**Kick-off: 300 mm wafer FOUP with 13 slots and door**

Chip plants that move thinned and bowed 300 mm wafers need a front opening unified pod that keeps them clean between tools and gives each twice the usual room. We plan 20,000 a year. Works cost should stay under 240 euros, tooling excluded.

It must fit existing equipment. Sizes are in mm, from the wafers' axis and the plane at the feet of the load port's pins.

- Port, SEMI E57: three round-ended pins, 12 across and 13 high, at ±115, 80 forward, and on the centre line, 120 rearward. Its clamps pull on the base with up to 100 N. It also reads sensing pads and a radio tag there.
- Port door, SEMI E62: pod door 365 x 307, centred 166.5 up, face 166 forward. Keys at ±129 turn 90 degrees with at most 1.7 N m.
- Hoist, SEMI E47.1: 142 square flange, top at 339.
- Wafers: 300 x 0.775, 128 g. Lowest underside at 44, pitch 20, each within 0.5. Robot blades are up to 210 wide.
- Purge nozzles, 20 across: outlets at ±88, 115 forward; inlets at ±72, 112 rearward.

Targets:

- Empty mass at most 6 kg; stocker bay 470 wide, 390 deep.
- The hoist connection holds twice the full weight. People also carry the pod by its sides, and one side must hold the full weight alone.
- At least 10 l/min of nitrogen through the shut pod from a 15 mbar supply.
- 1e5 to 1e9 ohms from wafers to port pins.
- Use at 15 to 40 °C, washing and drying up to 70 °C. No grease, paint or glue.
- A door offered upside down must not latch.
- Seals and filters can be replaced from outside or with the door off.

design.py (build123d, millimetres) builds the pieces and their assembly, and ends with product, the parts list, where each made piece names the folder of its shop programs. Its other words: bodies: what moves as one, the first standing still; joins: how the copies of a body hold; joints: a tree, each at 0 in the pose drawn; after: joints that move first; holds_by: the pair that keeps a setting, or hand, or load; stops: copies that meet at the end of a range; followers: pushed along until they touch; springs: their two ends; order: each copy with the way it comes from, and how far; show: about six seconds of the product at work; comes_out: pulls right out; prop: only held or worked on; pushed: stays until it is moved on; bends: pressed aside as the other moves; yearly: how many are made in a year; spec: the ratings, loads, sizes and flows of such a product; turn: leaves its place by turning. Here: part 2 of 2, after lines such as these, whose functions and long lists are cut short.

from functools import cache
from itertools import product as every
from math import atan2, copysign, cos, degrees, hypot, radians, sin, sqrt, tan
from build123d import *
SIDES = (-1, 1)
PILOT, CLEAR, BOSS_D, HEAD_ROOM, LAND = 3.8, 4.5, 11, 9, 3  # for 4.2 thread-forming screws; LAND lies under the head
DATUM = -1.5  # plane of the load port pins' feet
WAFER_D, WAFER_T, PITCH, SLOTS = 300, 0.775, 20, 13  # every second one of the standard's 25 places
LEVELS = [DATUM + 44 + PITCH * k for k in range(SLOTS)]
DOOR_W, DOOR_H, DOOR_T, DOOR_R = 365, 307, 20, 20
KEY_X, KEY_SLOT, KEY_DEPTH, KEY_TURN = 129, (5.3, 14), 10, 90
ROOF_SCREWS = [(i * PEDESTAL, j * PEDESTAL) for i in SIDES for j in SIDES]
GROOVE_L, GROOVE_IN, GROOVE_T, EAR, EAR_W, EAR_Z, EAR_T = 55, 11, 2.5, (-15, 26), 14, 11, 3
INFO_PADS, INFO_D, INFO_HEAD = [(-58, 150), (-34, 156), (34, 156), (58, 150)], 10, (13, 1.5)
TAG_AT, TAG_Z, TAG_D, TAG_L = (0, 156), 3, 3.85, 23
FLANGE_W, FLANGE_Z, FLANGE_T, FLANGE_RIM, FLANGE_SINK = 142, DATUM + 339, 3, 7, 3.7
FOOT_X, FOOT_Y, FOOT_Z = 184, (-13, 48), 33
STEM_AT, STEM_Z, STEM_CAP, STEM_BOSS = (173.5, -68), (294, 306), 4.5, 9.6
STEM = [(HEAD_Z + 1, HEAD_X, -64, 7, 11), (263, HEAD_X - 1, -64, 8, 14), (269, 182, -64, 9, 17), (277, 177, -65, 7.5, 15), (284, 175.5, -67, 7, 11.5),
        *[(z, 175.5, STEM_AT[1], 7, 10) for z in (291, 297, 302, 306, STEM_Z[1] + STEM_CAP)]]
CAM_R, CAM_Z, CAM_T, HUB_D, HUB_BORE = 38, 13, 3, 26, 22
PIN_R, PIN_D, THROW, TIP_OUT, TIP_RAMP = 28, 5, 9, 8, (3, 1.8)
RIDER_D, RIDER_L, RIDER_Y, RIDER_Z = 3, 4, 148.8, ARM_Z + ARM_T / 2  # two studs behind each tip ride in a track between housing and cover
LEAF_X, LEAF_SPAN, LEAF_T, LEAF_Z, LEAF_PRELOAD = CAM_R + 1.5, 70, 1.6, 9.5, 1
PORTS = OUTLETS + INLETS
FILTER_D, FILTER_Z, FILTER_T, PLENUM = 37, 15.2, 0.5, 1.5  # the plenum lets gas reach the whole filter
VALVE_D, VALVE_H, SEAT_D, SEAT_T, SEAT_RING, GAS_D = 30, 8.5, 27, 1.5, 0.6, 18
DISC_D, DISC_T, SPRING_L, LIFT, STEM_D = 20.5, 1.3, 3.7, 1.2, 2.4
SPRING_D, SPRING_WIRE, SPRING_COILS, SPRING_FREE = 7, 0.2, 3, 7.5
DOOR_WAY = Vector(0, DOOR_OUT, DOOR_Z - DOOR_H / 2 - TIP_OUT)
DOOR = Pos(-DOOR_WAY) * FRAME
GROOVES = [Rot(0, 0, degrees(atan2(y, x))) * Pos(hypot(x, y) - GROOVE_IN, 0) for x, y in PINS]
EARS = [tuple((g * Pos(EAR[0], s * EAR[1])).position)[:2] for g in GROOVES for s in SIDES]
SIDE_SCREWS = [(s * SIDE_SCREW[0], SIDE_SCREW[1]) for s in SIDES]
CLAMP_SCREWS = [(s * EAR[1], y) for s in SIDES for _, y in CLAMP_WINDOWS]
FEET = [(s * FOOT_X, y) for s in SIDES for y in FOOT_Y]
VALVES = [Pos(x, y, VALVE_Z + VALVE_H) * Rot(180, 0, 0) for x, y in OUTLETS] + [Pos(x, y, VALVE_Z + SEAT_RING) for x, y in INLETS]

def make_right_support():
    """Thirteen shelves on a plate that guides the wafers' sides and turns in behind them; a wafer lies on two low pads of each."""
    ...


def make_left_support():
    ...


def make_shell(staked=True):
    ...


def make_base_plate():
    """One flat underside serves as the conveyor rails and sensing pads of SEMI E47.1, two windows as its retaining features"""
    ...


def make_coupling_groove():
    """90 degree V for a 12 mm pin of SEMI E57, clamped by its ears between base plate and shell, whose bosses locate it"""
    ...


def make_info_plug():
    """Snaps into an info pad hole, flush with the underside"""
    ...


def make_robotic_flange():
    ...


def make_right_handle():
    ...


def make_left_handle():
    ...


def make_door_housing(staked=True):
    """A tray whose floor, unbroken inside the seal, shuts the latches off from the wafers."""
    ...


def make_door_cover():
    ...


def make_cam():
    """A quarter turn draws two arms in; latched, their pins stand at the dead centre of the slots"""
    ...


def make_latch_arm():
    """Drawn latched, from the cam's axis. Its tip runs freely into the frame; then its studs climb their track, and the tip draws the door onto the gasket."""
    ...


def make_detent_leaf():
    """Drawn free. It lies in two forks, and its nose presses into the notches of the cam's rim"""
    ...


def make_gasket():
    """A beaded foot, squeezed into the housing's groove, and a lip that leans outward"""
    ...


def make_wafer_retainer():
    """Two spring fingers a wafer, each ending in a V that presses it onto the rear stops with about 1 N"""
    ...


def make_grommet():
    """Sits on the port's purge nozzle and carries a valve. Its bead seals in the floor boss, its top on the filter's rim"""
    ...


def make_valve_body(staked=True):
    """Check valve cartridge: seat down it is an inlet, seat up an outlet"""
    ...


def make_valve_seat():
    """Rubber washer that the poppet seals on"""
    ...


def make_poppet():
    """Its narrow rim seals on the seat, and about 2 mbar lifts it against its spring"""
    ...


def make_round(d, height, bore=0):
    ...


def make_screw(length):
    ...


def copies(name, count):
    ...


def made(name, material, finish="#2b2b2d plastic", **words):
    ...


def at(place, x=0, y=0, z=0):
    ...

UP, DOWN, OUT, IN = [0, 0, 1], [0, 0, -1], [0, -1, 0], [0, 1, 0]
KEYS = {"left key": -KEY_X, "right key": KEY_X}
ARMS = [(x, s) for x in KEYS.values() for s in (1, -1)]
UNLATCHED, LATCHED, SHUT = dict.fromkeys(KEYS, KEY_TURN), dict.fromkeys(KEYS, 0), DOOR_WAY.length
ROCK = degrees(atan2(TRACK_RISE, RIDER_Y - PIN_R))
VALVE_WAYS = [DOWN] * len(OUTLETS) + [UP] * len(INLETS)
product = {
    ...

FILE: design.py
    "pieces": {  # ESD stands for carbon-filled dissipative grades
        **made("Shell", "PC ESD", set=True), **made("Left support", "PC ESD"), **made("Right support", "PC ESD"),
        **made("Base plate", "PC ESD"), **made("Coupling groove", "PEEK ESD"), **made("Info plug", "PC ESD"),
        **made("Robotic flange", "PC ESD"), **made("Left handle", "PC ESD"), **made("Right handle", "PC ESD"),
        **made("Door housing", "PC ESD", set=True), **made("Door cover", "PC ESD"), **made("Gasket", "TPE"),
        **made("Cam", "PEEK"), **made("Latch arm", "acetal (POM)"), **made("Detent leaf", "PEEK", flexible=True),
        **made("Wafer retainer", "PEEK ESD", flexible=True),
        **made("Grommet", "TPE"), **made("Valve body", "PC", set=True), **made("Valve seat", "rubber FKM"), **made("Poppet", "PEEK"),
        **made("Valve spring", "stainless steel 304", "stainless steel"),
        "Filter": {"bought": "backed PTFE membrane filter disc 37 x 0.5, 5 l/min at 4 mbar", "material": "PTFE", "finish": "white plastic", "grams": 0.2},
        "RFID tag": {"bought": "glass transponder 134.2 kHz, 3.85 x 23", "material": "glass", "finish": "clear", "grams": 0.6},
        "Screw": {"bought": "TAPPING 4.2x13", "material": "stainless steel 304", "finish": "stainless steel"},
        "Base screw": {"bought": "TAPPING 4.2x16", "material": "stainless steel 304", "finish": "stainless steel"},
        "Handle screw": {"bought": "TAPPING 4.2x16", "material": "stainless steel 304", "finish": "stainless steel"},
        "Flange screw": {"bought": "TAPPING 4.2x25", "material": "stainless steel 304", "finish": "stainless steel"},
        "Wafer": {"bought": "silicon wafer 300 x 0.775", "material": "silicon", "finish": "#62646a plastic", "grams": 128, "prop": True},  # polished silicon
    },
    "bodies": {
        "pod": ["Shell-1"],
        "door": ["Door housing-1", "Door cover-1", "Gasket-1", "Wafer retainer-1", *copies("Detent leaf", 2)],
        **{f"cam {k}": [f"Cam-{k}"] for k in (1, 2)},
        **{f"arm {k}": [f"Latch arm-{k}"] for k in (1, 2, 3, 4)},
        **{f"poppet {k}": [f"Poppet-{k}"] for k in (1, 2, 3, 4)},
    },
    "joins": [
        ["Shell-1", "Left support-1", "stake"], ["Shell-1", "Right support-1", "stake"],
        ["Door cover-1", "Door housing-1", "snap"], ["Door cover-1", "Door housing-1", "press"],
        ["Gasket-1", "Door housing-1", "press"], ["Door housing-1", "Wafer retainer-1", "stake"],
        *[[c, "Base plate-1", "snap"] for c in copies("Info plug", 2)],
        *[[c, "Shell-1", "press"] for c in copies("Grommet", 4)],
        *[[f"Valve body-{k}", f"{other}-{k}", how] for k in (1, 2, 3, 4) for other, how in (("Grommet", "press"), ("Valve seat", "stake"))],
        *[[c, f"{side} support-1", "rests"] for c in copies("Wafer", SLOTS) for side in ("Left", "Right")],
    ],
    "joints": [
        {"name": "door", "type": "slide", "on": "pod", "moves": "door", "at": at(DOOR), "axis": list(DOOR_WAY.normalized()), "range": [0, SHUT], "after": UNLATCHED, "comes_out": True},
        *[{"name": key, "type": "hinge", "on": "door", "moves": f"cam {k}", "at": at(DOOR, x, 0, CAM_Z), "axis": IN, "range": [0, KEY_TURN],
           "holds_by": [f"Detent leaf-{k}", f"Cam-{k}"]} for k, (key, x) in enumerate(KEYS.items(), 1)],
        *[{"name": f"latch {k}", "type": "turn-slide", "on": "door", "moves": f"arm {k}", "at": at(DOOR, x, s * PIN_R, RIDER_Z), "axis": [0, 0, -s], "about": [-s, 0, 0],
           "range": {"slide": [0, THROW], "turn": [0, ROCK]}} for k, (x, s) in enumerate(ARMS, 1)],
        *[{"name": f"valve {k}", "type": "slide", "on": "pod", "moves": f"poppet {k}", "at": at(v), "axis": way, "range": [0, LIFT], "holds_by": "load"}
          for k, (v, way) in enumerate(zip(VALVES, VALVE_WAYS), 1)],
    ],
    "stops": [
        {"joint": "door", "at": SHUT, "between": ["Door housing-1", "Shell-1"]},
        *[{"joint": key, "at": turn, "between": [f"Cam-{k}", "Door housing-1"]} for k, key in enumerate(KEYS, 1) for turn in (0, KEY_TURN)],
        *[{"joint": f"valve {k}", "at": lift, "between": [f"Poppet-{k}", f"{other}-{k}"]} for k in (1, 2, 3, 4) for lift, other in ((0, "Valve seat"), (LIFT, "Valve body"))],
    ],
    "followers": [follower for k in (1, 2, 3, 4) for follower in (
        {"joint": f"latch {k}.slide", "between": [f"Latch arm-{k}", f"Cam-{(k + 1) // 2}"], "pushed": True},
        {"joint": f"latch {k}.turn", "between": [f"Latch arm-{k}", "Door housing-1"], "toward": 1})],  # the tip's load and the cover's ramps keep the studs on their track
    "bends": [["Detent leaf-1", "Cam-1"], ["Detent leaf-2", "Cam-2"], ["Gasket-1", "Shell-1"], *[["Wafer retainer-1", c] for c in copies("Wafer", SLOTS)]],
    "springs": [{"copy": f"Valve spring-{k}", "from": ["pod", at(v, z=SEAT_T + DISC_T + SPRING_L)], "to": [f"poppet {k}", at(v, z=SEAT_T + DISC_T)]} for k, v in enumerate(VALVES, 1)],
    "order": [
        {"put": ["Shell-1"]},
        {"put": ["Left support-1", "Right support-1"], "from": OUT, "travel": 280},
        {"group": "base", "steps": [
            {"put": ["Base plate-1"]},
            {"put": [*copies("Coupling groove", 3), "RFID tag-1"], "from": UP, "travel": 40},
            {"put": copies("Info plug", 2), "from": DOWN, "travel": 20}]},
        {"put": ["@base"], "from": DOWN, "travel": 50},
        {"put": [*copies("Base screw", 6), *copies("Screw", 6)], "from": DOWN, "travel": 30},
        {"put": copies("Filter", 4), "from": DOWN, "travel": 30},
        *[step for k, way in enumerate(VALVE_WAYS, 1) for step in (
            {"group": f"purge port {k}", "steps": [
                {"put": [f"Valve body-{k}"]},
                *[{"put": [f"{name}-{k}"], "from": [0, 0, -way[2]], "travel": 15} for name in ("Valve spring", "Poppet", "Valve seat")],
                {"put": [f"Grommet-{k}"], "from": DOWN, "travel": 20}]},
            {"put": [f"@purge port {k}"], "from": DOWN, "travel": 30})],
        {"put": ["Robotic flange-1"], "from": UP, "travel": 30},
        {"put": copies("Flange screw", 4), "from": UP, "travel": 40},
        {"put": ["Left handle-1"], "from": [-1, 0, 0], "travel": 50},
        {"put": ["Right handle-1"], "from": [1, 0, 0], "travel": 50},
        {"put": copies("Screw", 10)[6:], "from": DOWN, "travel": 50},
        {"put": copies("Handle screw", 2), "from": UP, "travel": 50},
        *[{"put": [c], "path": [[0, 0, 3], [0, -330, 0]]} for c in copies("Wafer", SLOTS)],  # loaded in the fab
        {"group": "door", "steps": [
            {"put": ["Door housing-1"]},
            *[{"put": [f"Latch arm-{k}"], "path": [[0, 0, -s * (THROW + 4)], [0, -20, 0]]} for k, (x, s) in enumerate(ARMS, 1)],
            {"put": copies("Cam", 2), "from": OUT, "travel": 25},
            {"put": copies("Detent leaf", 2), "from": OUT, "travel": 25},
            {"put": ["Door cover-1"], "from": OUT, "travel": 25},
            {"put": ["Gasket-1", "Wafer retainer-1"], "from": IN, "travel": 25}]},
        {"put": ["@door"], "from": OUT, "travel": 40},
    ],
    "show": [
        {"move": UNLATCHED, "seconds": 0.8}, {"move": {"door": SHUT}, "seconds": 1.5}, {"move": LATCHED, "seconds": 0.8},
        *[{"move": {f"valve {k}": lift for k in (1, 2, 3, 4)}, "seconds": 0.3} for lift in (LIFT, 0)],
        {"move": UNLATCHED, "seconds": 0.8}, {"move": {"door": 0}, "seconds": 1.5}, {"move": LATCHED, "seconds": 0.6},
    ],
    "spec": {
        "wafer": WAFER_D, "range_c": [15, 70], "size": [447, None, 338],
        "mates": [["Base plate-1", "FOUP base", [0, 0, DATUM], UP], ["Door cover-1", "FOUP door", at(DOOR, z=DOOR_T), OUT],
                  ["Right support-1", "wafer slots 300"], ["Robotic flange-1", "SEMI E47.1 robotic flange", [0, 0, FLANGE_Z], UP]],
        "work": [{"drive": key, "by": "motor", "out": f"latch {2 * k}.slide", "travel": TIP_OUT, "newtons": 40, "rated": 1700} for k, key in enumerate(KEYS, 1)],
        "loads": [{"on": "Robotic flange-1", "newtons": 76, "way": UP}, *[{"on": f"{side} handle-1", "newtons": 76, "way": UP} for side in ("Left", "Right")],
                  *[{"joint": key, "newton_metres": 1.7} for key in KEYS]],
        "flows": [{"of": "nitrogen", "bar": 0.015, "in": [x, y, ends[0]], "out": [x, y, ends[1]], "open": {f"valve {k}": LIFT}, "shut": {f"valve {k}": 0}}
                  for k, ((x, y), way) in enumerate(zip(PORTS, VALVE_WAYS), 1) for ends in [(2, FILTER_Z - 0.15)[::way[2]]]],
    },
}

if __name__ == "__main__":
    groove, plug, cam, arm, leaf = make_coupling_groove(), make_info_plug(), make_cam(), make_latch_arm(), make_detent_leaf()
    grommet, body, seat, poppet = make_grommet(), make_valve_body(), make_valve_seat(), make_poppet()
    spring, membrane, wafer = make_round(SPRING_D, SPRING_L, SPRING_D - 2 * SPRING_WIRE), make_round(FILTER_D, FILTER_T), make_round(WAFER_D, WAFER_T)
    screw, base_screw, flange_screw = make_screw(13), make_screw(16), make_screw(25)
    flip = Rot(180, 0, 0)
    assembly = Compound(children=[
        Location() * make_shell(),  # Shell-1
        Location() * make_left_support(),  # Left support-1
        Location() * make_right_support(),  # Right support-1
        Location() * make_base_plate(),  # Base plate-1
        *[place * groove for place in GROOVES],  # Coupling groove
        *[Pos(x, y) * plug for x, y in INFO_PADS[1:3]],  # Info plug
        Pos(*TAG_AT, TAG_Z) * make_round(TAG_D, TAG_L),  # RFID tag-1
        Location() * make_robotic_flange(),  # Robotic flange-1
        Location() * make_left_handle(),  # Left handle-1
        Location() * make_right_handle(),  # Right handle-1
        *[Pos(x, y, EAR_Z + EAR_T - LAND) * flip * screw for x, y in SIDE_SCREWS],  # Screw
        *[Pos(x, y, EAR_Z - LAND) * flip * screw for x, y in CLAMP_SCREWS],  # Screw
        *[Pos(x, y, FOOT_Z - LAND) * flip * screw for x, y in FEET],  # Screw
        *[Pos(s * STEM_AT[0], STEM_AT[1], STEM[-1][0]) * base_screw for s in SIDES],  # Handle screw
        *[Pos(x, y, EAR_Z - LAND) * flip * base_screw for x, y in EARS],  # Base screw
        *[Pos(x, y, FLANGE_Z - FLANGE_SINK) * flange_screw for x, y in ROOF_SCREWS],  # Flange screw
        *[Pos(x, y, FILTER_Z) * membrane for x, y in PORTS],  # Filter
        *[Pos(x, y) * grommet for x, y in PORTS],  # Grommet
        *[place * body for place in VALVES],  # Valve body
        *[place * seat for place in VALVES],  # Valve seat
        *[place * poppet for place in VALVES],  # Poppet
        *[place * Pos(0, 0, SEAT_T + DISC_T) * spring for place in VALVES],  # Valve spring
        *[Pos(0, 0, z) * wafer for z in LEVELS],  # Wafer
        DOOR * make_door_housing(),  # Door housing-1
        DOOR * make_door_cover(),  # Door cover-1
        DOOR * make_gasket(),  # Gasket-1
        DOOR * make_wafer_retainer(),  # Wafer retainer-1
        *[DOOR * Pos(x, 0) * cam for x in KEYS.values()],  # Cam
        *[DOOR * Pos(x, 0) * Rot(0, 0, 90 - 90 * s) * arm for x, s in ARMS],  # Latch arm
        *[DOOR * Pos(x - LEAF_X, 0) * leaf for x in KEYS.values()],  # Detent leaf
    ])
